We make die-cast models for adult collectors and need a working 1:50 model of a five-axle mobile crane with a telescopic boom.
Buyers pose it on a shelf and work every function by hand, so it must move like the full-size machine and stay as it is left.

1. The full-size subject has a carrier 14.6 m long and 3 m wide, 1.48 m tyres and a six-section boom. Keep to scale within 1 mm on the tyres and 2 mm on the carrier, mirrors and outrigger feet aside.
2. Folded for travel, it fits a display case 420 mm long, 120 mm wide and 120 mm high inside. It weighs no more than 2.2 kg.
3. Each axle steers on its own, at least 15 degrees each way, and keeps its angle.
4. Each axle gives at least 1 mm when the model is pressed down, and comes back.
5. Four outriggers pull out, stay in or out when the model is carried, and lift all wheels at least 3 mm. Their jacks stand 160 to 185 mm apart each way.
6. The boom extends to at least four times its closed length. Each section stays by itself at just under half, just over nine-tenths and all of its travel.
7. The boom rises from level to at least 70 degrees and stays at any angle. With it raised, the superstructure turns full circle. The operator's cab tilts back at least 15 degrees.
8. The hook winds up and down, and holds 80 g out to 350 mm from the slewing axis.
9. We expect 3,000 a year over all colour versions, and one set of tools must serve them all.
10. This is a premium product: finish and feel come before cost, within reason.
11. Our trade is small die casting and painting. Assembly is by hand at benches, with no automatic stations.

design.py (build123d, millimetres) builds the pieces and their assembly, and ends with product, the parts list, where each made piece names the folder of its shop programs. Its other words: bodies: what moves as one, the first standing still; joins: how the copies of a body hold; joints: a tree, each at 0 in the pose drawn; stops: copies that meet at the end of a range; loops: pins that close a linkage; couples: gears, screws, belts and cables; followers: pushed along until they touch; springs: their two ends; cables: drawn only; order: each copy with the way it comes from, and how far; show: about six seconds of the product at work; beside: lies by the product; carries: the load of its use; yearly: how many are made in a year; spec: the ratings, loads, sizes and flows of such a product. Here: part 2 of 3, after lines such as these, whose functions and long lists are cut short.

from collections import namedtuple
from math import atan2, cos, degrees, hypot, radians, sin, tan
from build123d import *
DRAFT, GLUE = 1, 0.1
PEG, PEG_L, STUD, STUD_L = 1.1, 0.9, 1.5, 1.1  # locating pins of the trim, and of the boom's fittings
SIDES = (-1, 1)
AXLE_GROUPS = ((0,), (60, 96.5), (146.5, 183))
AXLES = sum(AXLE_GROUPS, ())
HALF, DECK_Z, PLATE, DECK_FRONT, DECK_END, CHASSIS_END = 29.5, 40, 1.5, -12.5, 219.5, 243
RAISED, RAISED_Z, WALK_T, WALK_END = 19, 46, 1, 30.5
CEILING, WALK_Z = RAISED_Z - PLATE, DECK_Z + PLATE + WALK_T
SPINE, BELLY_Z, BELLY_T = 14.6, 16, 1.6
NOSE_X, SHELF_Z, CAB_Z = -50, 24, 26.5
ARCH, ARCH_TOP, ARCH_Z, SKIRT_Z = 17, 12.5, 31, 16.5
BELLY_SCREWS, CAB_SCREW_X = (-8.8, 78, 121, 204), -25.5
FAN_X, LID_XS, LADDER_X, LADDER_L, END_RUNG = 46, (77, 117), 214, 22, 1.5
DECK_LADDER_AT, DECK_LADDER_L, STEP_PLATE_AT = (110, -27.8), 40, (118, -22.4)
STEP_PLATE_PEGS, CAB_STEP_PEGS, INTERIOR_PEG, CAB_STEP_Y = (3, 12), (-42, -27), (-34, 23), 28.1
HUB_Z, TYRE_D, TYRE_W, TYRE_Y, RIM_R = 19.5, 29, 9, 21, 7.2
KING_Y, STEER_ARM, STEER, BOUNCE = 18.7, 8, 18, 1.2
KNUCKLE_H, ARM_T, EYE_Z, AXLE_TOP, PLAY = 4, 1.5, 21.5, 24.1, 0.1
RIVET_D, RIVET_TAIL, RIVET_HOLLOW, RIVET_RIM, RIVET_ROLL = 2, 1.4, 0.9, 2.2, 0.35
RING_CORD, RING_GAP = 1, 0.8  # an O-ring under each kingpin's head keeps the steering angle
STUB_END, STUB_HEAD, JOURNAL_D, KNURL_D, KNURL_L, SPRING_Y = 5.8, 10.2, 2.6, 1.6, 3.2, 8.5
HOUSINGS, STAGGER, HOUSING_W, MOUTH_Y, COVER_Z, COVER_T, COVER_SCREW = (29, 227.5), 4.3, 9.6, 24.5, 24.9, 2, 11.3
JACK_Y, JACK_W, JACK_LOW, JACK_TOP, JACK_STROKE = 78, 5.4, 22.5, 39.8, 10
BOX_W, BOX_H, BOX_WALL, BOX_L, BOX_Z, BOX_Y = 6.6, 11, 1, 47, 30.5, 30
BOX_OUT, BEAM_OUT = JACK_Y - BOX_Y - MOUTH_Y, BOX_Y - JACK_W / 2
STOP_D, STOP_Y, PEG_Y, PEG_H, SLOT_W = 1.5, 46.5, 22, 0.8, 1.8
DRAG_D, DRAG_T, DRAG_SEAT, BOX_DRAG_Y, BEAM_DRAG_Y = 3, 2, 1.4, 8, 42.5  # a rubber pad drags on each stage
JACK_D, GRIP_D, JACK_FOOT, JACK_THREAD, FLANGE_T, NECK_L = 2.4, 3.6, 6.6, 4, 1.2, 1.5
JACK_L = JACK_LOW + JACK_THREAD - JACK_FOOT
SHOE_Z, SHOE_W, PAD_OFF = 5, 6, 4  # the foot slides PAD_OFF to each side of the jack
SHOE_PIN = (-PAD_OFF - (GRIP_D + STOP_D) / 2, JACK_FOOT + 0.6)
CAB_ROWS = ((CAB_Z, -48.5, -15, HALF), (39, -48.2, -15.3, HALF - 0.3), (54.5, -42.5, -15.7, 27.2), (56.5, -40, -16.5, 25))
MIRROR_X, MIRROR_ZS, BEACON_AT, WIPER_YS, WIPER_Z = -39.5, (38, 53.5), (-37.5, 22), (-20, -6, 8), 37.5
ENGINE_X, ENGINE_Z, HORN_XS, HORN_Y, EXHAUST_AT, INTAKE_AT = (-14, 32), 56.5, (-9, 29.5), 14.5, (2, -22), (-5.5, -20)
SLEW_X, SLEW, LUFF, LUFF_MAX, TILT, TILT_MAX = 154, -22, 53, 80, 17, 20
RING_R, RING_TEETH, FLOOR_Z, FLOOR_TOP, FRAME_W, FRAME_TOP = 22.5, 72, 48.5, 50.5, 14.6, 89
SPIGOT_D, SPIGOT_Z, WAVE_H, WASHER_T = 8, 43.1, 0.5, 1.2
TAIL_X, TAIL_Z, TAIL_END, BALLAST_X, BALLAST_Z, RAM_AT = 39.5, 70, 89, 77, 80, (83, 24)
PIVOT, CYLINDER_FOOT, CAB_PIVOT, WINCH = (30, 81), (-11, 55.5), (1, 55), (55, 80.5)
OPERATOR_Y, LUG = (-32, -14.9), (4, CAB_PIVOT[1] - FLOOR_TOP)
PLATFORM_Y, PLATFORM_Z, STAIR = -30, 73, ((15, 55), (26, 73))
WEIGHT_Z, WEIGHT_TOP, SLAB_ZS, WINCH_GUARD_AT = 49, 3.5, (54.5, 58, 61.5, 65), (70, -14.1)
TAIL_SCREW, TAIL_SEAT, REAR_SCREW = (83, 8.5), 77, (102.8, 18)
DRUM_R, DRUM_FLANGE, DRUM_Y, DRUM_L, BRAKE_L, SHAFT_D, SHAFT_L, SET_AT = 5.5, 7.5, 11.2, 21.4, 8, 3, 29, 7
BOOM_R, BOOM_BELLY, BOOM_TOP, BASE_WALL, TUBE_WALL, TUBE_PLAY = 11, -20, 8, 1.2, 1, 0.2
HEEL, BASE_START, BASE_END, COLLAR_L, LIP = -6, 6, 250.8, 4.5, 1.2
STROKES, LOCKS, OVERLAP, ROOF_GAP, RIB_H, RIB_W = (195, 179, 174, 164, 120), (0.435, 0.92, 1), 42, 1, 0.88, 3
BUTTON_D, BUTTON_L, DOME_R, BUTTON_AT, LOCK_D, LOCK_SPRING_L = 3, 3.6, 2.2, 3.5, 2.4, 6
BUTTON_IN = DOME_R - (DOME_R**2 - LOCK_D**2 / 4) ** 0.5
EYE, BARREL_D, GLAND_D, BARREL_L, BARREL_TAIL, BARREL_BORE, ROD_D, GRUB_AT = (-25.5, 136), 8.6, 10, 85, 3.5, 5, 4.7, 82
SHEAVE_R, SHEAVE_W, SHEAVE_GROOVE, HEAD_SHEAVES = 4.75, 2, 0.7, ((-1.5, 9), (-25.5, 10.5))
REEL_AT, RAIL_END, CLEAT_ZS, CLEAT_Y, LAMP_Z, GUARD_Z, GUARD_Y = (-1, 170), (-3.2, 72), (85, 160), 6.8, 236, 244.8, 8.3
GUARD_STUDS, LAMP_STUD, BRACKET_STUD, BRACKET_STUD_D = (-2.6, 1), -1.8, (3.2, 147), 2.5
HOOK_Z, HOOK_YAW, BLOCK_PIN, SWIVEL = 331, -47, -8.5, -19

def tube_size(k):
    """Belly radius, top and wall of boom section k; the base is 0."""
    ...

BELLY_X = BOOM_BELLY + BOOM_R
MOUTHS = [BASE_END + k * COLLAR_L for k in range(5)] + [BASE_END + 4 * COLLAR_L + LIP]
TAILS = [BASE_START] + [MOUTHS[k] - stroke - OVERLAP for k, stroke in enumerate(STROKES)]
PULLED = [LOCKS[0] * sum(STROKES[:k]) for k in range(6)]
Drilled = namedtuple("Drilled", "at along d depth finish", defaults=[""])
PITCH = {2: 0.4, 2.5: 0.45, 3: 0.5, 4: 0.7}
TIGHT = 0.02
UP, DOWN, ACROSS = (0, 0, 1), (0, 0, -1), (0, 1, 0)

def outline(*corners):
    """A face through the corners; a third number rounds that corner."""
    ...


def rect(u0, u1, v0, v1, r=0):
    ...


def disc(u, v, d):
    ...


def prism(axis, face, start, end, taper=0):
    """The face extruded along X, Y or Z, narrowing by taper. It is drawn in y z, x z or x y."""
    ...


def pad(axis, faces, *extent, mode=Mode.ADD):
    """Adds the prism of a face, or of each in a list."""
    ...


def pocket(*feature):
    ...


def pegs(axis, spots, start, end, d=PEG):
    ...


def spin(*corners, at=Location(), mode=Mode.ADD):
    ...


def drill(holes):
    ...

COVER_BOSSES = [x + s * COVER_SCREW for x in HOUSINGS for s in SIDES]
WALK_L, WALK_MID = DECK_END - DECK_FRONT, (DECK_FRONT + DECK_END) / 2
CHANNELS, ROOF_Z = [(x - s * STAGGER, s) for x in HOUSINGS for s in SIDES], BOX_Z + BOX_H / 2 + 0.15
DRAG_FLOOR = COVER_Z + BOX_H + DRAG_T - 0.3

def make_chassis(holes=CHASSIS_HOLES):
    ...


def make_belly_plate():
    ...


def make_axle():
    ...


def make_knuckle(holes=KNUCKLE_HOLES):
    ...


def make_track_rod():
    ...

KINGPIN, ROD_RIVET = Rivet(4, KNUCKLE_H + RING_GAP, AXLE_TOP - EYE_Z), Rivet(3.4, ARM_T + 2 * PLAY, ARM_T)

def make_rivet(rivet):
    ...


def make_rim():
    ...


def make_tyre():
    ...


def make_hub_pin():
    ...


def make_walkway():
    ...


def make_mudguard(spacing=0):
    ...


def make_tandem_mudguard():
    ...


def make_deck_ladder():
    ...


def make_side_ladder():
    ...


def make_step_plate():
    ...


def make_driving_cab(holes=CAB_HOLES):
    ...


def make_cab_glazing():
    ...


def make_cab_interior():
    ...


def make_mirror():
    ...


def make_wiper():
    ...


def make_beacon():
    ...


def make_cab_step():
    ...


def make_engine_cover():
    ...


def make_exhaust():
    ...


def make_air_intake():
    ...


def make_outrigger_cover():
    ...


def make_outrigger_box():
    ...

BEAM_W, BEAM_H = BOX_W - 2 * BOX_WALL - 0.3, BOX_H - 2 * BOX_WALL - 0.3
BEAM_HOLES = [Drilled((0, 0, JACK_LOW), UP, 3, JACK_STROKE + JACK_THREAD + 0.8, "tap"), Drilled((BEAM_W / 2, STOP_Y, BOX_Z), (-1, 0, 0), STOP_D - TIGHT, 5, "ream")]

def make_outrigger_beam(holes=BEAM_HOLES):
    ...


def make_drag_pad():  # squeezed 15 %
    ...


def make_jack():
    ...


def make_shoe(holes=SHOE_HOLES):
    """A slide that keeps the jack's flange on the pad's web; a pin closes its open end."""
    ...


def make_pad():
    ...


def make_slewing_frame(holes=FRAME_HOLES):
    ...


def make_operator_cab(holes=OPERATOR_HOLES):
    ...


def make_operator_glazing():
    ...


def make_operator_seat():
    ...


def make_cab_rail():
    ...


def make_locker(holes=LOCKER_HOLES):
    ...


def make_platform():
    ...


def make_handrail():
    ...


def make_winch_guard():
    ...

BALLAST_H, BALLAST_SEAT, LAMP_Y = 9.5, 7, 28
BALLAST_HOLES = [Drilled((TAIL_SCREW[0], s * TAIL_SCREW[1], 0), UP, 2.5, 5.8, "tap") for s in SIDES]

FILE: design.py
def make_ballast_frame(holes=BALLAST_HOLES):
    with BuildPart() as part:
        pad("Z", rect(BALLAST_X, TAIL_END, -31, 31, 2.5), 0, BALLAST_H, DRAFT)
        pocket("Z", rect(BALLAST_X + 1.8, TAIL_END - 1.8, -19.5, 19.5), 0, BALLAST_H - 1.8, 2)
        for s in SIDES:
            pocket("Z", rect(BALLAST_X + 1.8, TAIL_END - 1.8, s * 27.2, s * 29.4), 0, BALLAST_H - 3, 2)
            pocket("Z", disc(RAM_AT[0], s * RAM_AT[1], 3.1), 0, BALLAST_SEAT, DRAFT)
            pocket("Z", disc(RAM_AT[0], s * RAM_AT[1], 5), BALLAST_H, BALLAST_SEAT)
            pocket("Z", disc(TAIL_END - 2.6, s * LAMP_Y, 1.6), BALLAST_H, BALLAST_H - 1.4)
            pocket("Z", rect(BALLAST_X - 1, BALLAST_X + 0.9, s * 18, s * 22), BALLAST_H, 1.5, 2)
            pad("Z", disc(TAIL_SCREW[0], s * TAIL_SCREW[1], 5.4), BALLAST_H - 1.8, 0, DRAFT)
        drill(holes)
    return part.part

def weight_plan(inset=0):
    half = [(64, 31, 4), (86, 49.5, 4), (96, 44, 8), (108, 29, 10)]
    face = outline(*half, (113.5, 0, 90), *[(x, -y, r) for x, y, r in reversed(half)])
    return Face(face.outer_wire().offset_2d(-inset)) if inset else face


WEIGHT_HOLES = [Drilled((RAM_AT[0], s * RAM_AT[1], BALLAST_Z), DOWN, 2.5, 6, "tap") for s in SIDES]
WEIGHT_HOLES += [Drilled((REAR_SCREW[0], s * REAR_SCREW[1], TAIL_Z), DOWN, 2.8, WEIGHT_TOP + 0.5) for s in SIDES]


def make_counterweight(holes=WEIGHT_HOLES):
    with BuildPart() as part:
        pad("Z", weight_plan(), WEIGHT_Z, TAIL_Z, DRAFT)
        chamfer(part.faces().sort_by(Axis.Z)[-1].edges(), 2)
        pocket("Z", weight_plan(3.2), WEIGHT_Z, TAIL_Z - WEIGHT_TOP, 1.5)
        for k, z in enumerate(SLAB_ZS):  # the slabs' seams are steps
            pocket("Z", rect(60, 64.7 + 0.25 * k, -36, 36), TAIL_Z, z, DRAFT)
        for s in SIDES:
            pad("Z", rect(65.5, 109.6, s * 9, s * 12), TAIL_Z - 3, WEIGHT_Z, DRAFT)
            pad("Z", disc(RAM_AT[0], s * RAM_AT[1], 5.4), TAIL_Z, BALLAST_Z, DRAFT)
            pad("Z", rect(68, 92, s * 29, s * 30.6), TAIL_Z, TAIL_Z + 1.2)
            pocket("Z", disc(73, s * 40.3, 6), TAIL_Z, 59, 2)
            pad("Z", disc(75, s * 38, 2.6), 59, 66, 2)  # lifting bollard
        drill(holes)
    return part.part


REAR_HOLES = [Drilled((REAR_SCREW[0], s * REAR_SCREW[1], 0), UP, 2.5, 5.3, "tap") for s in SIDES]


def make_rear_weight(holes=REAR_HOLES):
    with BuildPart() as part:
        pad("Z", outline((96, -29, 1), (105.5, -29, 3), (111, 0, 90), (105.5, 29, 3), (96, 29, 1), (101.5, 0, 90)), 0, 21, DRAFT)
        chamfer(part.faces().sort_by(Axis.Z)[-1].edges(), 0.6)
        pocket("Z", outline((99, -26), (103.5, -26), (108.5, 0, 90), (103.5, 26), (99, 26), (104, 0, 90)), 0, 17.5, 1.5)
        for s in SIDES:
            pocket("Z", rect(97, 101.4, s * 9, s * 13), 21, 19, 5)
            pad("Z", Pos(REAR_SCREW[0], s * REAR_SCREW[1]) * rect(-3.5, 3.3, -2.6, 2.6), 17.5, 0, DRAFT)
        drill(holes)
    return part.part


DRUM = [(DRUM_FLANGE, 0), (DRUM_FLANGE, 1.5), (DRUM_R, 1.5), (DRUM_R, DRUM_L - 1.5), (DRUM_FLANGE, DRUM_L - 1.5), (DRUM_FLANGE, DRUM_L)]
DRUM_BORE, BRAKE_BORE, BRAKE_SEAT = SHAFT_D + 0.05, 5.2, 2 * DRUM_Y - BRAKE_L
DRUM_HOLES = [Drilled((DRUM_R + 0.6, 0, DRUM_L), DOWN, 1, 2), Drilled((0, DRUM_R, SET_AT), (0, -1, 0), 2.5, 5.3, "tap")]


def make_drum():  # a slip fit on its shaft, locked by a set screw; the brake spring lies in its end
    with BuildPart() as part:
        spin((DRUM_BORE / 2, 0), *DRUM, (BRAKE_BORE / 2, DRUM_L), (BRAKE_BORE / 2, BRAKE_SEAT), (DRUM_BORE / 2, BRAKE_SEAT))
        drill(DRUM_HOLES)
    return part.part


WINCH_SHAFT = [(0, -SHAFT_L), (SHAFT_D / 2 - 0.3, -SHAFT_L), (SHAFT_D / 2, 0.4 - SHAFT_L), (SHAFT_D / 2, 0), (2.75, 0), (2.75, 2.2), (2.45, 2.5), (0, 2.5)]
KEY_AF, KEY_FLOOR = 2.06, 0.5  # ISO 4762 socket for a 2 mm key; pushing the key in lifts the drum off its brake


def make_winch_shaft():
    with BuildPart() as part:
        spin(*WINCH_SHAFT)
        with BuildSketch(Plane.XY.offset(KEY_FLOOR)):
            RegularPolygon(KEY_AF / 2, 6, major_radius=False)
        extrude(amount=3, mode=Mode.SUBTRACT)
    return part.part


# ---------------------------------------------------------------- boom, drawn closed

def profile(k, grow=0):
    """The outline of section k: a round belly under a flat top. The tubes are extruded, then drawn to +-0.05."""
    r, top, wall = tube_size(k)
    r, top, corner = r + grow, top + grow, max(1.6 + grow, 0.35)
    with BuildSketch() as sketch:
        with BuildLine():
            Polyline((BELLY_X, -r), (top, -r), (top, r), (BELLY_X, r))
            ThreePointArc((BELLY_X, r), (BELLY_X - r, 0), (BELLY_X, -r))
        make_face()
        fillet(sketch.vertices().group_by(Axis.X)[-1], corner)
    return sketch.face()


# The fittings of the base section are pegged into these
BASE_HOLES = [
    *[Drilled((BOOM_BELLY, s * BRACKET_STUD[0], BRACKET_STUD[1]), (1, 0, 0), BRACKET_STUD_D + 0.05, 2.6) for s in SIDES],
    Drilled((BOOM_BELLY, 0, LAMP_Z + LAMP_STUD), (1, 0, 0), STUD + GLUE, 2),
    *[Drilled((REEL_AT[0] + x, -BOOM_R, REEL_AT[1] + z), ACROSS, STUD + GLUE, 2) for x, z in ((0, 0), RAIL_END)],
    *[Drilled((BOOM_TOP, s * CLEAT_Y, z), (-1, 0, 0), STUD + GLUE, 2) for z in CLEAT_ZS for s in SIDES],
    *[Drilled((BOOM_TOP, s * GUARD_Y, GUARD_Z + z), (-1, 0, 0), STUD + GLUE, 2) for z in GUARD_STUDS for s in SIDES],
]


def tube_holes(k):
    belly = BELLY_X - tube_size(k)[0]
    holes = [(TAILS[k + 1] + BUTTON_AT + lock * STROKES[k], LOCK_D) for lock in LOCKS] if k < 5 else []
    holes += [(TAILS[k] + BUTTON_AT, BUTTON_D + 0.15)] if k else []
    return [Drilled((belly, 0, z), (1, 0, 0), d, 2) for z, d in holes] + ([] if k else BASE_HOLES)


def make_tube(k):
    r, top, wall = tube_size(k)
    with BuildPart() as part:
        pad("Z", profile(k), TAILS[k], MOUTHS[k])
        pocket("Z", profile(k, -wall), TAILS[k], MOUTHS[k])
        if k:  # the rib bears in the outer section and stops against its collar
            pad("Z", rect(top, top + RIB_H, -RIB_W / 2, RIB_W / 2), TAILS[k], TAILS[k] + OVERLAP)
        drill(tube_holes(k))
    return part.part


def eye_top(k):
    """The underside of the bridge over a collar's rope eye."""
    return tube_size(k)[1] + 3 + k


def make_collar(k):
    r, top, wall = tube_size(k)
    floor, bridge, rear = top + 1.3, eye_top(k), LIP - COLLAR_L
    with BuildPart() as part:
        for end in (LIP, rear):
            pad("Z", profile(k, 1.9), 0, end, DRAFT)
            pad("Z", rect(BELLY_X - r - 2.9, BELLY_X - r, -2.5, 2.5, 0.6), 0, end, DRAFT)
            pad("Z", rect(top, bridge + 1.3, -3, 3, 0.5), 0, end, DRAFT)
        # closed rope eye, rounded where the rope bears
        pocket("Y", outline((floor - 0.2, rear), (floor, 0, 3), (floor - 0.35, LIP), (bridge + 0.2, LIP), (bridge, 0, 3), (bridge + 0.35, rear)), -1.5, 1.5)
        pocket("Z", profile(k, GLUE - 0.02), 0, -COLLAR_L, -0.6)
        pocket("Z", profile(k + 1, TUBE_PLAY), 0, LIP)
    return part.part


def button_tip(k):
    """The button's dome sits on the rim of a lock hole in the outer section's belly."""
    return BELLY_X - ((tube_size(k)[0] + TUBE_PLAY) ** 2 - LOCK_D**2 / 4) ** 0.5 - BUTTON_IN


def make_lock_block(k):
    r, top, wall = tube_size(k)
    seat = button_tip(k) + BUTTON_L + LOCK_SPRING_L
    with BuildPart() as part:
        pad("X", rect(-2.9, 2.9, -2.9, 2.9, 0.8), BELLY_X - r, top, 0.6)
        pad("X", rect(-1.5, 1.5, -BUTTON_AT, 0), BELLY_X - r, BELLY_X - r + 3)
        add(prism("Z", profile(k, -wall - GLUE), -4, 4), mode=Mode.INTERSECT)
        # this lug seats on the tube's tail, and lines the bore up with the button's hole
        pad("X", rect(-1.5, 1.5, -BUTTON_AT - 1, -BUTTON_AT), BELLY_X - r + 0.3, BELLY_X - r + 3)
        pocket("X", disc(0, 0, BUTTON_D + 0.3), BELLY_X - r, seat, 0.5)
        if top - wall - seat > 3:
            pocket("X", disc(0, 0, 3), top, seat + 1.3, DRAFT)
    return part.part


def make_button():
    with BuildPart() as part:
        with Locations((0, 0, DOME_R)):
            Sphere(DOME_R)
        pad("Z", disc(0, 0, BUTTON_D), 0, DOME_R, mode=Mode.INTERSECT)
        pad("Z", disc(0, 0, BUTTON_D), DOME_R, BUTTON_L)
    return part.part


FOOT_HOLES = [Drilled((0, -BOOM_R, 0), ACROSS, 3.1, 23, "ream")]


def make_boom_foot(holes=FOOT_HOLES):
    with BuildPart() as part:
        pad("Z", profile(0, 0.1), BASE_START, HEEL, DRAFT)
        pad("Z", profile(0, -BASE_WALL - GLUE), BASE_START, BASE_START + 5.5, 0.6)
        pocket("Z", profile(0, -2.8), BASE_START + 5.5, HEEL + 2, 0.8)
        # the rope rides over this rounded heel when the boom is level
        pocket("Y", outline((5.9, HEEL), (BOOM_TOP - 0.1, HEEL, 1.9), (BOOM_TOP - 0.06, HEEL + 2.1), (10, HEEL + 2.1), (10, HEEL - 1), (5.9, HEEL - 1)), -12, 12)
        drill(holes)
    return part.part


RIB_X = -15.5
BRACKET_HOLES = [Drilled((EYE[0], -6, EYE[1]), ACROSS, 2 - TIGHT, 12, "ream")]

def make_cylinder_bracket(holes=BRACKET_HOLES):
    x, z = EYE
    with BuildPart() as part:
        for s in SIDES:
            pad("X", rect(s * (ROD_D / 2 + 0.1), s * 5, z - 5, z + 22), BELLY_X - 8, x - 4, DRAFT)
        add(prism("Y", outline((-10, z - 5), (x - 3.2, z - 3.8, 3), (x - 3.2, z + 2.5, 4), (BOOM_BELLY, z + 22), (-10, z + 22)), -9, 9), mode=Mode.INTERSECT)
        add(prism("Z", profile(0, 1.1), z - 5, z + 22) & prism("X", outline((-8, z - 5), (8, z - 5), (8, z + 8), (5, z + 22), (-5, z + 22), (-8, z + 8)), -30, BELLY_X))
        pad("Z", outline((RIB_X, -9.8), (RIB_X - 1.5, -9.8), (x + 1, -4), (x + 1, 4), (RIB_X - 1.5, 9.8), (RIB_X, 9.8)), z + 4, z + 5.6)
        pocket("Z", profile(0, GLUE), z - 6, z + 23)
        for s in SIDES:  # these studs place the bracket and take the cylinder's thrust
            stud = prism("X", disc(s * BRACKET_STUD[0], BRACKET_STUD[1], BRACKET_STUD_D), BOOM_BELLY - 0.1, BOOM_BELLY + 3)
            add(stud - prism("Z", profile(0, 0.15 - BASE_WALL), z, z + 22))
        drill(holes)
    return part.part


BARREL = [(BARREL_D / 2 - 1.3, -BARREL_TAIL), (BARREL_D / 2, 1.3 - BARREL_TAIL), (BARREL_D / 2, BARREL_L - 7), (GLAND_D / 2, BARREL_L - 6), (GLAND_D / 2, BARREL_L)]
BARREL_HOLES = [Drilled((0, -BARREL_D / 2, 0), ACROSS, 2.6, 9, "ream"), Drilled((0, GLAND_D / 2, GRUB_AT), (0, -1, 0), 2.5, 4, "tap")]


def make_barrel():
    with BuildPart() as part:
        spin((BARREL_BORE / 2, -BARREL_TAIL), *BARREL, (BARREL_BORE / 2, BARREL_L))
        drill(BARREL_HOLES)
    return part.part


def cylinder_at(luff):
    """Length between the cylinder's pins, and its lean from upright."""
    a = radians(luff)
    dx = PIVOT[0] - EYE[1] * cos(a) + EYE[0] * sin(a) - CYLINDER_FOOT[0]
    dz = PIVOT[1] + EYE[1] * sin(a) + EYE[0] * cos(a) - CYLINDER_FOOT[1]
    return hypot(dx, dz), degrees(atan2(dx, dz))


ROD_ENDS = (2 - cylinder_at(0)[0], 3)  # its tail stays clear of the lower pin with the boom in its rest
ROD_HOLES = [Drilled((0, -ROD_D / 2, 0), ACROSS, 2.1, 5, "ream")]


def make_rod():
    with BuildPart() as part:
        pad("Z", disc(0, 0, ROD_D), *ROD_ENDS)
        drill(ROD_HOLES)
    return part.part


HEAD_GAP = 1.5 * SHEAVE_W + 0.25
HEAD_HOLES = [Drilled((x, -7, z), ACROSS, 2 - TIGHT, 14, "ream") for x, z in HEAD_SHEAVES]


def head_slot():
    side = outline((-40, -1), (-19.5, -1), (-19, 3), (8, 3), (8, 40), (-40, 40))
    return prism("Y", side, -9, 9) & prism("Z", rect(-45, 12, -HEAD_GAP, HEAD_GAP), -1, 40, -DRAFT)


def make_head(holes=HEAD_HOLES):
    cheek = outline((-2.5, 0), (-1.5, 3), (2.5, 5.5, 2), (3.6, 10, 1.5), (3, 11.8), (4.8, 13.5, 0.8), (4, 16.4, 1), (-1.5, 15.6, 1), (-4, 13.8), (-21, 14.8), (-26.5, 15.5), (-28, 18.6, 0.8),
                    (-30.3, 17), (-33.5, 18.3, 0.8), (-32, 14), (-33.3, 11, 2), (-32.5, 7), (-30.3, 5.8), (-32.3, 2.6, 0.7), (-27.5, 4), (-27.3, -0.4, 0.7), (-23.5, 2.2), (-19, 0))
    plug = profile(5, -TUBE_WALL - GLUE)
    with BuildPart() as part:
        for s in SIDES:
            pad("Y", cheek, 0, s * 5.2, DRAFT)
            pad("Y", rect(-16, -0.6, 0, 2.6), 0, s * 6.3, DRAFT)
            for x, z in HEAD_SHEAVES:
                pad("Y", disc(x, z, 5), s * 5.2, s * 6)
            for x in (-18, -7):
                pad("Y", rect(x - 0.5, x + 0.5, 2, 13.5), s * 5.2, s * 5.9)
            pocket("Y", disc(-12.5, 9, 4.5), s * 5.2, s * 4.7)
            # cored plug, bonded into the last section
            add(prism("Z", plug, 1, -9) & prism("Y", rect(-15, plug.bounding_box().max.X - 0.01, -8, 2), 0, s * 5, DRAFT))
            pocket("Y", rect(-10.6, -5.6, -6.5, -1), s * 4.5, s * 0.8, 3)
        add(head_slot(), mode=Mode.SUBTRACT)
        drill(holes)
    return part.part


SHEAVE_BORE = 2.1


def make_sheave():
    with BuildPart() as part:
        Cylinder(SHEAVE_R, SHEAVE_W)
        Torus(SHEAVE_R - 0.1, SHEAVE_GROOVE - 0.1, mode=Mode.SUBTRACT)
        Hole(SHEAVE_BORE / 2)
    return part.part


def make_reel():
    with BuildPart() as part:
        spin((0, 1.4), (4.6, 1.4), (4.8, 0), (6.2, 0), (6.2, 3, 0.5), (5.2, 3), (5, 2.6), (3.4, 2.6), (3.1, 4.6, 0.5), (1.2, 4.6), (1.1, 5.2), (0, 5.2))
        # cable rail with its clips
        x, end = RAIL_END
        pad("Z", rect(x - 0.8, x + 0.8, 4.5, end), 0, 1)
        pad("Z", [rect(x - 1.5, x + 1.5, y - 1.2, y + 1.2) for y in (19, 29, 48, end)], 0, 1.6)
        pegs("Z", [(0, 0)], 1.4, -STUD_L, STUD)
        pegs("Z", [RAIL_END], 0, -STUD_L, STUD)
    return part.part


GUARD_BAR = (8.1, -68.5)  # the rope of a steep boom runs under this round bar
GUARD = [(0, 2.5), (0, -4), (1.4, -7), *[(GUARD_BAR[0] + s * 0.8, GUARD_BAR[1]) for s in SIDES], (3.6, -6), (4, 2.5, 1.8)]


def make_rope_guard():
    with BuildPart() as part:
        for s in SIDES:
            pad("Y", outline(*GUARD), s * (GUARD_Y - 0.9), s * (GUARD_Y + 0.9))
        pad("Y", disc(*GUARD_BAR, 1.8), -GUARD_Y - 0.9, GUARD_Y + 0.9)
        pegs("X", [(s * GUARD_Y, z) for z in GUARD_STUDS for s in SIDES], 0, -STUD_L, STUD)
    return part.part


def make_cleat():
    with BuildPart() as part:
        pad("X", rect(-9, 9, -3.5, 3.5, 1), 0, 0.9)
        for s in SIDES:
            pad("X", rect(s * 5, s * 8.5, -0.8, 0.8), 0.9, 3.4, 3)
        pegs("X", [(s * CLEAT_Y, 0) for s in SIDES], 0, -STUD_L, STUD)
    return part.part


def make_work_light():
    with BuildPart() as part:
        pad("Y", outline((-18, -4), (-22.5, -4), (-22.5, -1.5), (-25.5, -1.5, 0.8), (-25.5, 2.8, 0.5), (-21.5, 2.8), (-21.2, 0.5), (-18, 0.5)), -2, 2)
        pocket("Z", profile(0, GLUE), -5, 5)
        pegs("X", [(0, LAMP_STUD)], BOOM_BELLY - 0.5, BOOM_BELLY + STUD_L, STUD)
    return part.part


BLOCK_HOLES = [Drilled((0, -5.6, BLOCK_PIN), ACROSS, 2 - TIGHT, 3, "ream")]


def make_block_cheek(holes=BLOCK_HOLES):
    side = outline((-7.8, 0, 7), (7.8, 0, 7), (7, -15, 14), (3.6, -23.5, 2.5), (-3.6, -23.5, 2.5), (-7, -15, 14))
    with BuildPart() as part:
        pad("Y", side, 0, -5, DRAFT)
        chamfer(part.faces().sort_by(Axis.Y)[0].edges(), 0.5)
        pocket("Y", rect(-9, 9, -14, 1), 0, -HEAD_GAP, DRAFT)
        pad("Y", disc(0, -1.6, 2.4), -HEAD_GAP - 0.5, 0, DRAFT)  # the rope is tied round this bar
        pad("Y", disc(0, BLOCK_PIN, 4.6), -5, -5.6)
        pad("Y", rect(-5, 5, -13, -12), -5, -5.4)
        spin((0, SWIVEL + 1.6), (2, SWIVEL + 1.6), (2, SWIVEL), (1.25, SWIVEL), (1.25, -25), (0, -25), mode=Mode.SUBTRACT)
        drill(holes)
    return part.part


def make_hook():
    with BuildPart() as part:
        spin((0, 1.4), (1.8, 1.4), (1.8, 0), (1.1, 0), (1.1, -10.5), (0, -10.5))
        pad("Y", disc(0, -13.2, 7.6), -1.2, 1.2)
        pocket("Y", disc(-0.3, -12.9, 3.2), -2, 2)
        pocket("Y", outline((-0.5, -13), (-1.2, -11.4), (-2, -9), (-4.5, -11.6)), -2, 2)
    return part.part


# ---------------------------------------------------------------- springs and bought parts

Coil = namedtuple("Coil", "wire outer active free fitted")
SUSPENSION = Coil(0.5, 4.8, 12, 24.5, CEILING - AXLE_TOP)
LOCK_SPRING = Coil(0.4, 2.9, 7, 8.6, LOCK_SPRING_L)
BRAKE_SPRING = Coil(0.6, 4.8, 5, 12, BRAKE_L)


def ring(outer, bore, length):
    with BuildPart() as part:
        spin((bore / 2, 0), (outer / 2, 0), (outer / 2, length), (bore / 2, length))
    return part.part


def make_spring(coil):
    return ring(coil.outer, coil.outer - 2 * coil.wire, coil.fitted)


def make_screw(d, length):
    head, high = {2: (4, 1.6), 2.5: (5, 2.1), 4: (8, 3.1)}[d]
    with BuildPart() as part:
        spin((0, -length), (d * 0.38, -length), (d / 2, d * 0.12 - length), (d / 2, 0), (head / 2, 0), (head / 2, high * 0.45), (head * 0.29, high), (0, high))
        for size in ((head * 0.45, 0.5), (0.5, head * 0.45)):
            with Locations((0, 0, high)):
                Box(*size, high, mode=Mode.SUBTRACT)
    return part.part


def make_socket_screw(d, length, head, high, key):
    with BuildPart() as part:
        spin((0, -length), (d * 0.38, -length), (d / 2, d * 0.12 - length), (d / 2, 0), *([(head / 2, 0), (head / 2, high)] if high else []), (0, high))
        with BuildSketch(Plane.XY.offset(high)):
            RegularPolygon(key / 2, 6, major_radius=False)
        extrude(amount=-1.2, mode=Mode.SUBTRACT)
    return part.part


def make_dowel(d, length):
    with BuildPart() as part:
        pad("Z", disc(0, 0, d), 0, length)
        chamfer(part.edges().filter_by(GeomType.CIRCLE), d / 10)
    return part.part


def make_o_ring(bore, cord):
    with BuildPart() as part:
        Torus((bore + cord) / 2, cord / 2)
    return part.part


def make_key(af, long, short):
    with BuildPart() as part:
        with BuildLine():
            FilletPolyline((0, 0), (long, 0), (long, short), radius=1.5 * af)
        with BuildSketch(Plane.YZ):
            RegularPolygon(af / 2, 6, major_radius=False)
        sweep()
    return part.part


# ---------------------------------------------------------------- places

def across(x, y, z, side=1):
    """A place whose z axis points along y, to that side."""
    return Pos(x, y, z) * Rot(-90 * side, 0, 0)


WHEELS = [(x, s) for x in AXLES for s in SIDES]
LEGS = [Pos(x - s * STAGGER, s * JACK_Y, 0) * Rot(0, 0, 90 + 90 * s) for x in HOUSINGS for s in SIDES]
FEET = [leg * Pos(0, -PAD_OFF, 0) for leg in LEGS]
FLIP, TURNED = Rot(180, 0, 0), [Rot(0, 0, 90 - 90 * s) for s in SIDES]
UPPER = Pos(SLEW_X, 0, 0) * Rot(0, 0, SLEW)
OPERATOR = UPPER * Pos(CAB_PIVOT[0], 0, CAB_PIVOT[1]) * Rot(0, TILT, 0) * Pos(-LUG[0], 0, -LUG[1])
BOOM = UPPER * Pos(PIVOT[0], 0, PIVOT[1]) * Rot(0, LUFF - 90, 0)
SECTIONS = [BOOM * Pos(0, 0, out) for out in PULLED]
HEAD = SECTIONS[5] * Pos(0, 0, MOUTHS[5])
RAM_L, RAM_LEAN = cylinder_at(LUFF)
RAM = UPPER * Pos(CYLINDER_FOOT[0], 0, CYLINDER_FOOT[1]) * Rot(0, RAM_LEAN, 0)
BUTTONS = [SECTIONS[k] * Pos(button_tip(k), 0, TAILS[k] + BUTTON_AT) * Rot(0, 90, 0) for k in range(1, 6)]
ROPE_R = SHEAVE_R - SHEAVE_GROOVE + 0.2
FALL = (HEAD * Pos(HEAD_SHEAVES[1][0] - ROPE_R * sin(radians(LUFF)), 0, HEAD_SHEAVES[1][1] + ROPE_R * cos(radians(LUFF)))).position
BLOCK = Pos(FALL.X, FALL.Y, HOOK_Z) * Rot(0, 0, HOOK_YAW)
SHEAVE_PINS = [HEAD * across(x, 0, z) for x, z in HEAD_SHEAVES] + [BLOCK * across(0, 0, BLOCK_PIN)]
SHEAVES = [place * Pos(0, 0, k * (SHEAVE_W + PLAY)) for place in SHEAVE_PINS for k in (0, -1, 1)]
DRUM_AT = UPPER * across(WINCH[0], DRUM_Y, WINCH[1], -1)

if __name__ == "__main__":
    axle, knuckle, track_rod, rim, tyre, hub_pin = make_axle(), make_knuckle(), make_track_rod(), make_rim(), make_tyre(), make_hub_pin()
    king_rivet, rod_rivet, suspension, screw = make_rivet(KINGPIN), make_rivet(ROD_RIVET), make_spring(SUSPENSION), make_screw(2, 6)
    walkway, mudguard, tandem, side_ladder = make_walkway(), make_mudguard(), make_tandem_mudguard(), make_side_ladder()
    mirror_, wiper, beacon, cab_step, cleat = make_mirror(), make_wiper(), make_beacon(), make_cab_step(), make_cleat()
    cover, box, beam, jack, shoe, foot = make_outrigger_cover(), make_outrigger_box(), make_outrigger_beam(), make_jack(), make_shoe(), make_pad()
    stop_pin, sheave_pin, ram_screw = make_dowel(STOP_D, 4), make_dowel(2, 10), make_socket_screw(2.5, 12, 4.5, 2.5, 2)
    button, lock_spring, sheave, cheek = make_button(), make_spring(LOCK_SPRING), make_sheave(), make_block_cheek()
    o_ring, drag_pad, shoe_pin, brake_washer = make_o_ring(RIVET_D, RING_CORD), make_drag_pad(), make_dowel(STOP_D, SHOE_W), ring(7, 3.2, 0.5)
    weight_screw, grub_screw = make_screw(2.5, 8), make_socket_screw(2.5, 3, 2.5, 0, 1.3)
    lock_places = [SECTIONS[k] * Pos(0, 0, TAILS[k] + BUTTON_AT) for k in range(6)]
    collar_places = [SECTIONS[k] * Pos(0, 0, MOUTHS[k]) for k in range(5)]
    assembly = Compound(children=[
        Location() * make_chassis(),  # Chassis-1
        Location() * make_belly_plate(),  # Belly plate-1
        *[Pos(x, 0, 0) * axle for x in AXLES],  # Axle
        *[Pos(x, s * SPRING_Y, AXLE_TOP) * suspension for x, s in WHEELS],  # Suspension spring
        *[Pos(x, s * KING_Y, HUB_Z) * Rot(90 - 90 * s, 0, 0) * knuckle for x, s in WHEELS],  # Knuckle
        *[Pos(x, s * KING_Y, EYE_Z) * king_rivet for x, s in WHEELS],  # Kingpin
        *[Pos(x, s * KING_Y, EYE_Z - KNUCKLE_H - RING_GAP / 2) * o_ring for x, s in WHEELS],  # Steering ring
        *[Pos(x + STEER_ARM, 0, HUB_Z - 1.5 * ARM_T - PLAY) * track_rod for x in AXLES],  # Track rod
        *[Pos(x + STEER_ARM, s * KING_Y, HUB_Z - ARM_T / 2) * rod_rivet for x, s in WHEELS],  # Track rod rivet
        *[across(x, s * TYRE_Y, HUB_Z, s) * rim for x, s in WHEELS],  # Rim
        *[across(x, s * TYRE_Y, HUB_Z, s) * tyre for x, s in WHEELS],  # Tyre
        *[across(x, s * (KING_Y + STUB_HEAD), HUB_Z, s) * hub_pin for x, s in WHEELS],  # Hub pin
        *[Pos(x, 0, BELLY_Z - BELLY_T) * FLIP * screw for x in BELLY_SCREWS],  # Screw
        *[Pos(x, 0, COVER_Z - COVER_T) * FLIP * screw for x in COVER_BOSSES],  # Screw
        Pos(CAB_SCREW_X, 0, SHELF_Z) * FLIP * screw,  # Screw
        *[Pos(WALK_MID, 0, 0) * turn * walkway for turn in TURNED],  # Walkway
        *[turn * mudguard for turn in TURNED],  # Mudguard
        *[Pos(sum(group) / 2, 0, 0) * turn * tandem for group in AXLE_GROUPS[1:] for turn in TURNED],  # Tandem mudguard
        Pos(*DECK_LADDER_AT, WALK_Z) * make_deck_ladder(),  # Deck ladder-1
        *[Pos(LADDER_X, s * (HALF - 0.55), SKIRT_Z) * Rot(-s * DRAFT, 0, 0) * Rot(-s * 90, 0, 0) * Rot(0, 0, -s * 90) * side_ladder for s in SIDES],  # Side ladder
        Pos(*STEP_PLATE_AT, WALK_Z) * make_step_plate(),  # Step plate-1
        Location() * make_driving_cab(),  # Driving cab-1
        Location() * make_cab_glazing(),  # Cab glazing-1
        Pos(0, 0, CAB_Z) * make_cab_interior(),  # Cab interior-1
        *[Pos(MIRROR_X, 0, 0) * turn * mirror_ for turn in TURNED],  # Mirror
        *[Pos(-49.85 + abs(y) * 0.045, y, WIPER_Z) * wiper for y in WIPER_YS],  # Wiper
        *[Pos(BEACON_AT[0], s * BEACON_AT[1], CAB_ROWS[3][0]) * beacon for s in SIDES],  # Beacon
        *[UPPER * Pos(TAIL_END - 2.6, s * LAMP_Y, BALLAST_Z + BALLAST_H) * beacon for s in SIDES],  # Beacon
        *[Pos(0, s * CAB_STEP_Y, SHELF_Z) * cab_step for s in SIDES],  # Cab step
        Location() * make_engine_cover(),  # Engine cover-1
        Pos(*EXHAUST_AT, ENGINE_Z) * make_exhaust(),  # Exhaust-1
        Pos(*INTAKE_AT, ENGINE_Z) * make_air_intake(),  # Air intake-1
        *[Pos(x, 0, COVER_Z) * cover for x in HOUSINGS],  # Outrigger cover
        *[leg * Pos(0, 0, BOX_Z) * box for leg in LEGS],  # Outrigger box
        *[leg * beam for leg in LEGS],  # Outrigger beam
        *[leg * Pos(BOX_W / 2 - 4.15, STOP_Y, BOX_Z) * Rot(0, 90, 0) * stop_pin for leg in LEGS],  # Stop pin
        *[leg * Pos(0, 0, JACK_FOOT) * jack for leg in LEGS],  # Jack
        *[place * shoe for place in FEET],  # Shoe
        *[place * foot for place in FEET],  # Pad
        *[place * Pos(-SHOE_W / 2, *SHOE_PIN) * Rot(0, 90, 0) * shoe_pin for place in FEET],  # Shoe pin
        *[Pos(x, s * BOX_DRAG_Y, DRAG_FLOOR - DRAG_T) * drag_pad for x, s in CHANNELS],  # Drag pad
        *[leg * Pos(DRAG_SEAT - BEAM_W / 2, BEAM_DRAG_Y, BOX_Z) * Rot(0, -90, 0) * drag_pad for leg in LEGS],  # Drag pad
        UPPER * make_slewing_frame(),  # Slewing frame-1
        UPPER * Pos(0, 0, SPIGOT_Z - WASHER_T) * ring(15, 5.3, WASHER_T),  # Slewing washer-1
        UPPER * Pos(0, 0, SPIGOT_Z) * ring(14, 8.3, WAVE_H),  # Slewing wave washer-1

        UPPER * Pos(0, 0, SPIGOT_Z - WASHER_T) * FLIP * make_screw(4, 8),  # Slewing screw-1
        OPERATOR * make_operator_cab(),  # Operator cab-1
        OPERATOR * make_operator_glazing(),  # Operator glazing-1
        OPERATOR * make_operator_seat(),  # Operator seat-1
        OPERATOR * Pos(0, OPERATOR_Y[0], 0) * make_cab_rail(),  # Cab rail-1
        UPPER * across(CAB_PIVOT[0], -17, CAB_PIVOT[1], -1) * ring(6, 2.7, 0.5),  # Wave washer-1
        UPPER * across(CAB_PIVOT[0], -17.55, CAB_PIVOT[1], -1) * make_screw(2.5, 8),  # Cab screw-1
        UPPER * make_locker(),  # Locker-1
        UPPER * make_platform(),  # Platform-1
        UPPER * Pos(0, PLATFORM_Y, 0) * make_handrail(),  # Handrail-1
        UPPER * Pos(*WINCH_GUARD_AT, FRAME_TOP) * make_winch_guard(),  # Winch guard-1
        UPPER * Pos(0, 0, BALLAST_Z) * make_ballast_frame(),  # Ballast frame-1
        UPPER * make_counterweight(),  # Counterweight-1
        UPPER * Pos(0, 0, TAIL_Z) * make_rear_weight(),  # Rear weight-1
        *[UPPER * Pos(RAM_AT[0], s * RAM_AT[1], BALLAST_Z + BALLAST_SEAT) * ram_screw for s in SIDES],  # Ballast screw
        *[UPPER * Pos(x, s * y, z) * FLIP * weight_screw for (x, y), z in ((TAIL_SCREW, TAIL_SEAT), (REAR_SCREW, TAIL_Z - WEIGHT_TOP)) for s in SIDES],  # Weight screw
        DRUM_AT * make_drum(),  # Drum-1
        DRUM_AT * Pos(0, 0, BRAKE_SEAT) * make_spring(BRAKE_SPRING),  # Brake spring-1
        *[UPPER * across(WINCH[0], s * DRUM_Y, WINCH[1], s) * brake_washer for s in SIDES],  # Brake washer
        UPPER * across(WINCH[0], FRAME_W, WINCH[1]) * make_winch_shaft(),  # Winch shaft-1
        BOOM * across(0, -14, 0) * make_dowel(3, 28),  # Boom pin-1
        RAM * across(0, -7, 0) * make_dowel(2.5, 14),  # Cylinder pin-1
        RAM * make_barrel(),  # Barrel-1
        RAM * Pos(0, 0, RAM_L) * make_rod(),  # Rod-1
        RAM * across(0, ROD_D / 2 + 3, GRUB_AT) * grub_screw,  # Grub screw-1
        DRUM_AT * across(0, SHAFT_D / 2 + 3, SET_AT) * grub_screw,  # Grub screw-2
        BOOM * make_boom_foot(),  # Boom foot-1
        BOOM * make_cylinder_bracket(),  # Cylinder bracket-1
        BOOM * across(REEL_AT[0], -BOOM_R, REEL_AT[1], -1) * make_reel(),  # Reel-1
        BOOM * Pos(BOOM_TOP, 0, GUARD_Z) * make_rope_guard(),  # Rope guard-1
        *[BOOM * Pos(BOOM_TOP, 0, z) * cleat for z in CLEAT_ZS],  # Cleat
        BOOM * Pos(0, 0, LAMP_Z) * make_work_light(),  # Work light-1
        SECTIONS[0] * make_tube(0),  # Section 0-1
        SECTIONS[1] * make_tube(1),  # Section 1-1
        SECTIONS[2] * make_tube(2),  # Section 2-1
        SECTIONS[3] * make_tube(3),  # Section 3-1
        SECTIONS[4] * make_tube(4),  # Section 4-1
        SECTIONS[5] * make_tube(5),  # Section 5-1
        collar_places[0] * make_collar(0),  # Collar 0-1
        collar_places[1] * make_collar(1),  # Collar 1-1
        collar_places[2] * make_collar(2),  # Collar 2-1
        collar_places[3] * make_collar(3),  # Collar 3-1
        collar_places[4] * make_collar(4),  # Collar 4-1
        lock_places[1] * make_lock_block(1),  # Lock block 1-1
        lock_places[2] * make_lock_block(2),  # Lock block 2-1
        lock_places[3] * make_lock_block(3),  # Lock block 3-1
        lock_places[4] * make_lock_block(4),  # Lock block 4-1
        lock_places[5] * make_lock_block(5),  # Lock block 5-1
        *[place * button for place in BUTTONS],  # Button
        *[place * Pos(0, 0, BUTTON_L) * lock_spring for place in BUTTONS],  # Lock spring
        HEAD * make_head(),  # Head-1
        *[place * sheave for place in SHEAVES],  # Sheave
        *[place * Pos(0, 0, -5) * sheave_pin for place in (*SHEAVE_PINS, BOOM * across(EYE[0], 0, EYE[1]))],  # Pin
        *[BLOCK * turn * cheek for turn in TURNED],  # Block cheek
        BLOCK * Pos(0, 0, SWIVEL) * make_hook(),  # Hook-1
        Pos(125, 48, 1) * make_key(2, 50, 16),  # Winch key-1
        Pos(125, 56, 0.65) * make_key(1.3, 41, 13),  # Clamp key-1
    ])

# ---------------------------------------------------------------- the product

RED, BLUE, GREY, BLACK, SILVER = "#e23a30 paint", "#3f78c8 paint", "#6a6672 paint", "#26242a plastic", "silver paint"
MADE = {
    ("zinc", RED): ["Chassis", "Belly plate", "Axle", "Knuckle", "Track rod", "Engine cover", "Outrigger cover", "Outrigger beam"],
    ("zinc", BLUE): ["Driving cab", "Slewing frame", "Operator cab", "Locker", "Ballast frame", "Counterweight", "Rear weight", "Boom foot",
                     "Cylinder bracket", "Reel", "Cleat", "Head", *[f"Collar {k}" for k in range(5)]],
    ("zinc", "black paint"): ["Pad", "Block cheek", "Hook"],
    ("zinc", SILVER): ["Shoe"],
    ("zinc", "zinc"): [f"Lock block {k}" for k in range(1, 6)],
    ("ABS", "#e23a30 plastic"): ["Rim"],
    ("ABS", "#3f78c8 plastic"): ["Rope guard"],
    ("ABS", BLACK): ["Mudguard", "Tandem mudguard", "Mirror", "Wiper", "Air intake", "Work light"],
    ("ABS", "#55525a plastic"): ["Cab interior", "Operator seat", "Step plate"],
    ("ABS", "#dcdae2 plastic"): ["Deck ladder", "Side ladder", "Cab step", "Exhaust", "Cab rail", "Platform", "Handrail", "Winch guard"],
    ("PS", "clear"): ["Cab glazing", "Operator glazing"],
    ("PS", "#a85420 plastic"): ["Beacon"],
    ("acetal (POM)", BLACK): ["Button"],
    ("TPE", "black rubber"): ["Tyre"],
    ("rubber EPDM", "black rubber"): ["Drag pad"],
    ("aluminium 6063-T6", "aluminium"): ["Walkway"],
    ("aluminium 6063-T6", RED): ["Outrigger box"],
    ("aluminium 6063-T6", BLUE): ["Section 0"],
    ("aluminium 6063-T6", GREY): [f"Section {k}" for k in range(1, 6)],
    ("brass C360", BLUE): ["Barrel"],
    ("brass C360", "black paint"): ["Drum"],
    ("brass C360", "nickel"): ["Sheave", "Jack"],
    ("brass C260", "brass"): ["Kingpin", "Track rod rivet"],
    ("stainless steel 303", "stainless steel"): ["Rod"],
    ("cold-heading steel C10C", "nickel"): ["Winch shaft"],
    ("cold-heading steel C10C", RED): ["Hub pin"],
    ("spring steel", "steel"): ["Suspension spring", "Lock spring", "Brake spring"],
}
BOUGHT = {
    "Screw": "ISO7045 M2x6", "Cab screw": "ISO7045 M2.5x8", "Slewing screw": "ISO7045 M4x8", "Ballast screw": "ISO4762 M2.5x12", "Grub screw": "ISO4026 M2.5x3",
    "Weight screw": "ISO7045 M2.5x8", "Wave washer": "DIN137 M2.5", "Brake washer": "NYLON M3", "Steering ring": "ORING 2x1",
    "Stop pin": "ISO2338 1.5x4", "Shoe pin": "ISO2338 1.5x6", "Pin": "ISO2338 2x10", "Boom pin": "ISO2338 3x28",
}
pieces = {name: {"folder": name.lower().replace(" ", "_"), "material": material, "finish": finish} for (material, finish), names in MADE.items() for name in names}
pieces |= {name: {"bought": what} for name, what in BOUGHT.items()}
pieces["Kingpin"]["set"] = pieces["Track rod rivet"]["set"] = True
pieces["Jack"]["threads"] = [{"male": True, "d": 3, "pitch": PITCH[3], "from": [0, 0, JACK_L - JACK_THREAD], "to": [0, 0, JACK_L]}]
pieces["Outrigger beam"]["threads"] = [{"male": False, "d": 3, "pitch": PITCH[3], "from": [0, 0, JACK_LOW], "to": [0, 0, JACK_LOW + BEAM_HOLES[0].depth]}]
pieces["Slewing washer"] = {"bought": "wide washer DIN 9021, 5.3 x 15 x 1.2", "material": "mild steel S235", "finish": "zinc steel", "grams": 1.5}
pieces["Slewing wave washer"] = {"bought": "bearing preload wave washer 8.3 x 14 x 0.2, free height 1, 50 N as fitted", "material": "spring steel", "finish": "blackened steel", "grams": 0.2}
for name, af, grams in (("Winch key", 2, 1.8), ("Clamp key", 1.3, 0.6)):
    pieces[name] = {"bought": f"hexagon key ISO 2936, {af} mm", "material": "alloy steel 42CrMo4", "finish": "blackened steel", "grams": grams}
pieces["Cylinder pin"] = {"bought": "hardened dowel ISO 8734, 2.5 x 14", "material": "bearing steel 100Cr6", "finish": "steel", "grams": 0.5}


def at(place, x=0, y=0, z=0):
    return list((place * Pos(x, y, z)).position)


def way(place, x=0, y=0, z=0):
    return list((place * Pos(x, y, z)).position - place.position)


def copies(name, last, first=1):
    return [f"{name}-{n}" for n in range(first, last + 1)]


def put(names, direction=None, travel=40, **more):
    return {"put": [names] if isinstance(names, str) else names, **({"from": list(direction), "travel": travel} if direction else {}), **more}


def joint(name, kind, on, moving, place, axis, span=None, ends=(), **more):
    """Lists the body that moves, its joint, and the pairs that meet at the ends of its range."""
    bodies[name] = moving
    joints.append({"name": name, "type": kind, "on": on, "moves": name, "at": list(place), "axis": list(axis), **({"range": list(span)} if span else {}), **more})
    stops.extend({"joint": name, "at": end, "between": pair} for end, pair in zip(span or (), ends) if pair)


def join(how, host, *names):
    joins.extend([name, host, how] for name in names)


bodies, joints, stops, joins, loops, springs, followers, groups = {"carrier": ["Chassis-1"]}, [], [], [], [], [], [], []
LEFT, RIGHT, ALONG = (0, -1, 0), (0, 1, 0), way(BOOM, z=1)
NEAR, FAR, BACK, BELOW, ABOVE = way(UPPER, y=-1), way(UPPER, y=1), way(BOOM, z=-1), way(BOOM, x=-1), way(BOOM, x=1)

# Axles: sprung, each steered on its own
for k, x in enumerate(AXLES, 1):
    pair = (2 * k - 1, 2 * k)
    beam_k, knuckles = f"Axle-{k}", [f"Knuckle-{n}" for n in pair]
    pins = [f"{name}-{n}" for name in ("Kingpin", "Steering ring") for n in pair]
    joint(f"axle {k}", "slide", "carrier", [beam_k, *pins], (x, 0, HUB_Z), UP, (0, BOUNCE), ([beam_k, "Belly plate-1"], [beam_k, "Chassis-1"]))
    steps = [put(beam_k)]
    for n, s in zip(pair, SIDES):
        lock = [(-STEER, STEER), ([knuckles[1], beam_k], [knuckles[0], beam_k])] if s < 0 else []
        drag = {"holds_by": [f"Steering ring-{n}", f"Knuckle-{n}"]} if s < 0 else {}
        joint(f"steer {n}", "hinge", f"axle {k}", [f"Knuckle-{n}", f"Hub pin-{n}", f"Track rod rivet-{n}"], (x, s * KING_Y, HUB_Z), UP, *lock, **drag)
        joint(f"wheel {n}", "hinge", f"steer {n}", [f"Rim-{n}", f"Tyre-{n}"], (x, s * TYRE_Y, HUB_Z), RIGHT)
        join("press", f"Knuckle-{n}", f"Hub pin-{n}")
        join("stake", beam_k, f"Kingpin-{n}")
        join("stake", f"Knuckle-{n}", f"Track rod rivet-{n}")
        springs.append({"copy": f"Suspension spring-{n}", "from": [f"axle {k}", [x, s * SPRING_Y, AXLE_TOP]], "to": ["carrier", [x, s * SPRING_Y, CEILING]]})
        # the tyre holds by its stretch alone; the hub pin is pressed in while the loose knuckle lies in a nest
        groups.append({"group": f"wheel {n}", "steps": [put(f"Rim-{n}"), put(f"Tyre-{n}", (0, -s, 0), 15), put(f"Knuckle-{n}", (0, -s, 0), 15), put(f"Hub pin-{n}", (0, s, 0), 15)]})
        groups.append({"group": f"kingpin {n}", "steps": [put(f"Kingpin-{n}"), put(f"Steering ring-{n}", UP, 15)]})
        steps += [put(f"@wheel {n}", (0, s, 0), 15), put(f"@kingpin {n}", DOWN)]
    steps += [put(f"Track rod-{k}", DOWN), put([f"Track rod rivet-{n}" for n in pair], DOWN)]
    joint(f"track rod {k}", "hinge", f"steer {pair[0]}", [f"Track rod-{k}"], (x + STEER_ARM, -KING_Y, HUB_Z), UP)
    loops.append({"between": [f"track rod {k}", f"steer {pair[1]}"], "at": [x + STEER_ARM, KING_Y, HUB_Z], "axis": list(UP)})
    groups.append({"group": f"axle {k}", "steps": steps})

# Outriggers: two stages, a screw jack, and a foot that swivels on it and slides inboard for travel
JACK_TURNS = [360 * rise / PITCH[3] for rise in (-JACK_THREAD - 0.5, JACK_STROKE)]
for n, leg in enumerate(LEGS, 1):
    box_n, beam_n, jack_n, shoe_n, pin_n, drag_n = *[f"{name}-{n}" for name in ("Outrigger box", "Outrigger beam", "Jack", "Shoe", "Shoe pin")], f"Drag pad-{n + 4}"
    inward, outward = way(leg, y=1), way(leg, y=-1)
    joint(f"box {n}", "slide", "carrier", [box_n], at(leg, 0, JACK_Y - MOUTH_Y, BOX_Z), inward, (0, BOX_OUT), ([box_n, f"Outrigger cover-{(n + 1) // 2}"], [box_n, "Chassis-1"]),
          holds_by=[f"Drag pad-{n}", box_n])
    joint(f"beam {n}", "slide", f"box {n}", [beam_n, f"Stop pin-{n}", drag_n], at(leg, 0, BOX_Y, BOX_Z), inward, (0, BEAM_OUT), ([f"Stop pin-{n}", box_n], [beam_n, box_n]),
          holds_by=[drag_n, box_n])
    joint(f"jack {n}", "screw", f"beam {n}", [jack_n], at(leg, z=JACK_LOW), UP, JACK_TURNS, (None, [jack_n, beam_n]), pitch=PITCH[3], comes_out=True)
    joint(f"foot {n}", "turn-slide", f"jack {n}", [shoe_n, f"Pad-{n}", pin_n], at(leg, z=JACK_FOOT), inward, about=list(UP), range={"slide": [0, 2 * PAD_OFF], "turn": [-180, 180]})
    stops += [{"joint": f"foot {n}.slide", "at": end, "between": [piece, jack_n]} for end, piece in ((0, shoe_n), (2 * PAD_OFF, pin_n))]
    join("press", beam_n, f"Stop pin-{n}")
    join("press", shoe_n, pin_n)
    join("glue", shoe_n, f"Pad-{n}")
    groups.append({"group": f"jack {n}", "steps": [put(f"Pad-{n}"), put(shoe_n, UP), put(jack_n, outward), put(pin_n, way(leg, x=1))]})
    groups.append({"group": f"leg {n}", "steps": [put(beam_n), put(drag_n, way(leg, x=-1)), put(box_n, inward), put(f"Stop pin-{n}", way(leg, x=1)), put(f"@jack {n}", DOWN)]})

# Superstructure
joint("slew", "hinge", "carrier", [f"{name}-1" for name in ("Slewing frame", "Slewing washer", "Slewing wave washer", "Slewing screw", "Wave washer", "Cab screw", "Locker", "Platform", "Handrail",
      "Winch guard", "Ballast frame", "Counterweight", "Rear weight", "Brake spring", "Boom pin", "Cylinder pin")] + copies("Ballast screw", 2) + copies("Weight screw", 4)
      + copies("Brake washer", 2) + copies("Beacon", 4, 3), at(UPPER, z=RAISED_Z), UP, holds_by=["Slewing wave washer-1", "Chassis-1"])
joint("cab", "hinge", "slew", ["Operator cab-1", "Operator glazing-1", "Operator seat-1", "Cab rail-1"], at(UPPER, CAB_PIVOT[0], -FRAME_W, CAB_PIVOT[1]), FAR, (-TILT, TILT_MAX - TILT),
      [["Operator cab-1", "Slewing frame-1"]] * 2, holds_by=["Wave washer-1", "Operator cab-1"])
joint("winch", "hinge", "slew", ["Drum-1", "Winch shaft-1", "Grub screw-2"], at(DRUM_AT), FAR, holds_by=["Drum-1", "Brake washer-2"])
springs.append({"copy": "Brake spring-1", "from": ["winch", at(DRUM_AT, z=BRAKE_SEAT)], "to": ["slew", at(DRUM_AT, z=BRAKE_SEAT + BRAKE_L)]})

# Boom and cylinder
WIND, HOIST_UP = radians(DRUM_R + 0.2), FALL.Z - HOOK_Z - 12
joint("luff", "hinge", "slew", [f"{name}-1" for name in ("Section 0", "Collar 0", "Boom foot", "Cylinder bracket", "Reel", "Rope guard", "Work light")] + ["Cleat-1", "Cleat-2", "Pin-4"],
      at(BOOM), FAR, (-LUFF, LUFF_MAX - LUFF), (["Section 0-1", "Engine cover-1"], ["Boom foot-1", "Slewing frame-1"]), holds_by=["Grub screw-1", "Rod-1"], after={"clamp": 180, "slew": -SLEW, "winch": HOIST_UP / WIND})
joint("barrel", "hinge", "slew", ["Barrel-1"], at(RAM), FAR)
joint("rod", "slide", "barrel", ["Rod-1"], at(RAM, z=BARREL_L), way(RAM, z=1))
joint("clamp", "screw", "barrel", ["Grub screw-1"], at(RAM, z=GRUB_AT), FAR, (0, 2160), (["Grub screw-1", "Rod-1"],), pitch=PITCH[2.5], comes_out=True)
loops.append({"between": ["rod", "luff"], "at": at(RAM, z=RAM_L), "axis": FAR})
for k, travel in enumerate(STROKES, 1):
    tube, outer, button_k, spring_k, place = f"Section {k}-1", f"Section {k - 1}-1", f"Button-{k}", f"Lock spring-{k}", BUTTONS[k - 1]
    end, collar = f"Collar {k}-1" if k < 5 else "Head-1", f"Collar {k - 1}-1"
    carried = ["Pin-1", "Pin-2"] if k == 5 else []
    joint(f"section {k}", "slide", f"section {k - 1}" if k > 1 else "luff", [tube, end, f"Lock block {k}-1", spring_k, *carried], at(SECTIONS[k - 1], BELLY_X, 0, MOUTHS[k - 1]), ALONG,
          (-LOCKS[0] * travel, (1 - LOCKS[0]) * travel), ([end, collar], [tube, collar]), holds_by=[button_k, outer])
    joint(f"button {k}", "slide", f"section {k}", [button_k], at(place), ABOVE, (0, BUTTON_IN + TUBE_PLAY))
    followers.append({"joint": f"button {k}", "between": [button_k, outer], "toward": -1})
    springs.append({"copy": spring_k, "from": [f"button {k}", at(place, z=BUTTON_L)], "to": [f"section {k}", at(place, z=BUTTON_L + LOCK_SPRING_L)]})
    join("glue", tube, end, f"Lock block {k}-1")
    groups.append({"group": f"section {k}", "steps": [put(tube), put(f"Lock block {k}-1", BACK), put(spring_k, BELOW), put(button_k, BELOW)]})
joint("hoist", "cord", "section 5", ["Block cheek-1", "Block cheek-2", "Pin-3"], FALL, DOWN, (-HOIST_UP, HOOK_Z - 40))
joint("hook", "hinge", "hoist", ["Hook-1"], at(BLOCK, z=SWIVEL), UP)
for n, place in enumerate(SHEAVES, 1):
    joint(f"sheave {n}", "hinge", "section 5" if n <= 6 else "hoist", [f"Sheave-{n}"], at(place), way(place, z=1))

join("glue", "Chassis-1", *copies("Walkway", 2), *copies("Mudguard", 2), *copies("Tandem mudguard", 4), *copies("Side ladder", 2), *copies("Cab step", 2), "Cab interior-1", "Engine cover-1")
join("glue", "Walkway-1", "Deck ladder-1", "Step plate-1")
join("glue", "Driving cab-1", "Cab glazing-1", *copies("Mirror", 2), *copies("Wiper", 3), *copies("Beacon", 2))
join("glue", "Engine cover-1", "Exhaust-1", "Air intake-1")
join("glue", "Operator cab-1", "Operator glazing-1", "Operator seat-1", "Cab rail-1")
join("glue", "Slewing frame-1", "Locker-1", "Winch guard-1")
join("glue", "Platform-1", "Locker-1", "Handrail-1")
join("glue", "Ballast frame-1", *copies("Beacon", 4, 3))
join("glue", "Section 0-1", "Collar 0-1", "Boom foot-1", "Cylinder bracket-1", "Reel-1", "Rope guard-1", "Work light-1", *copies("Cleat", 2))
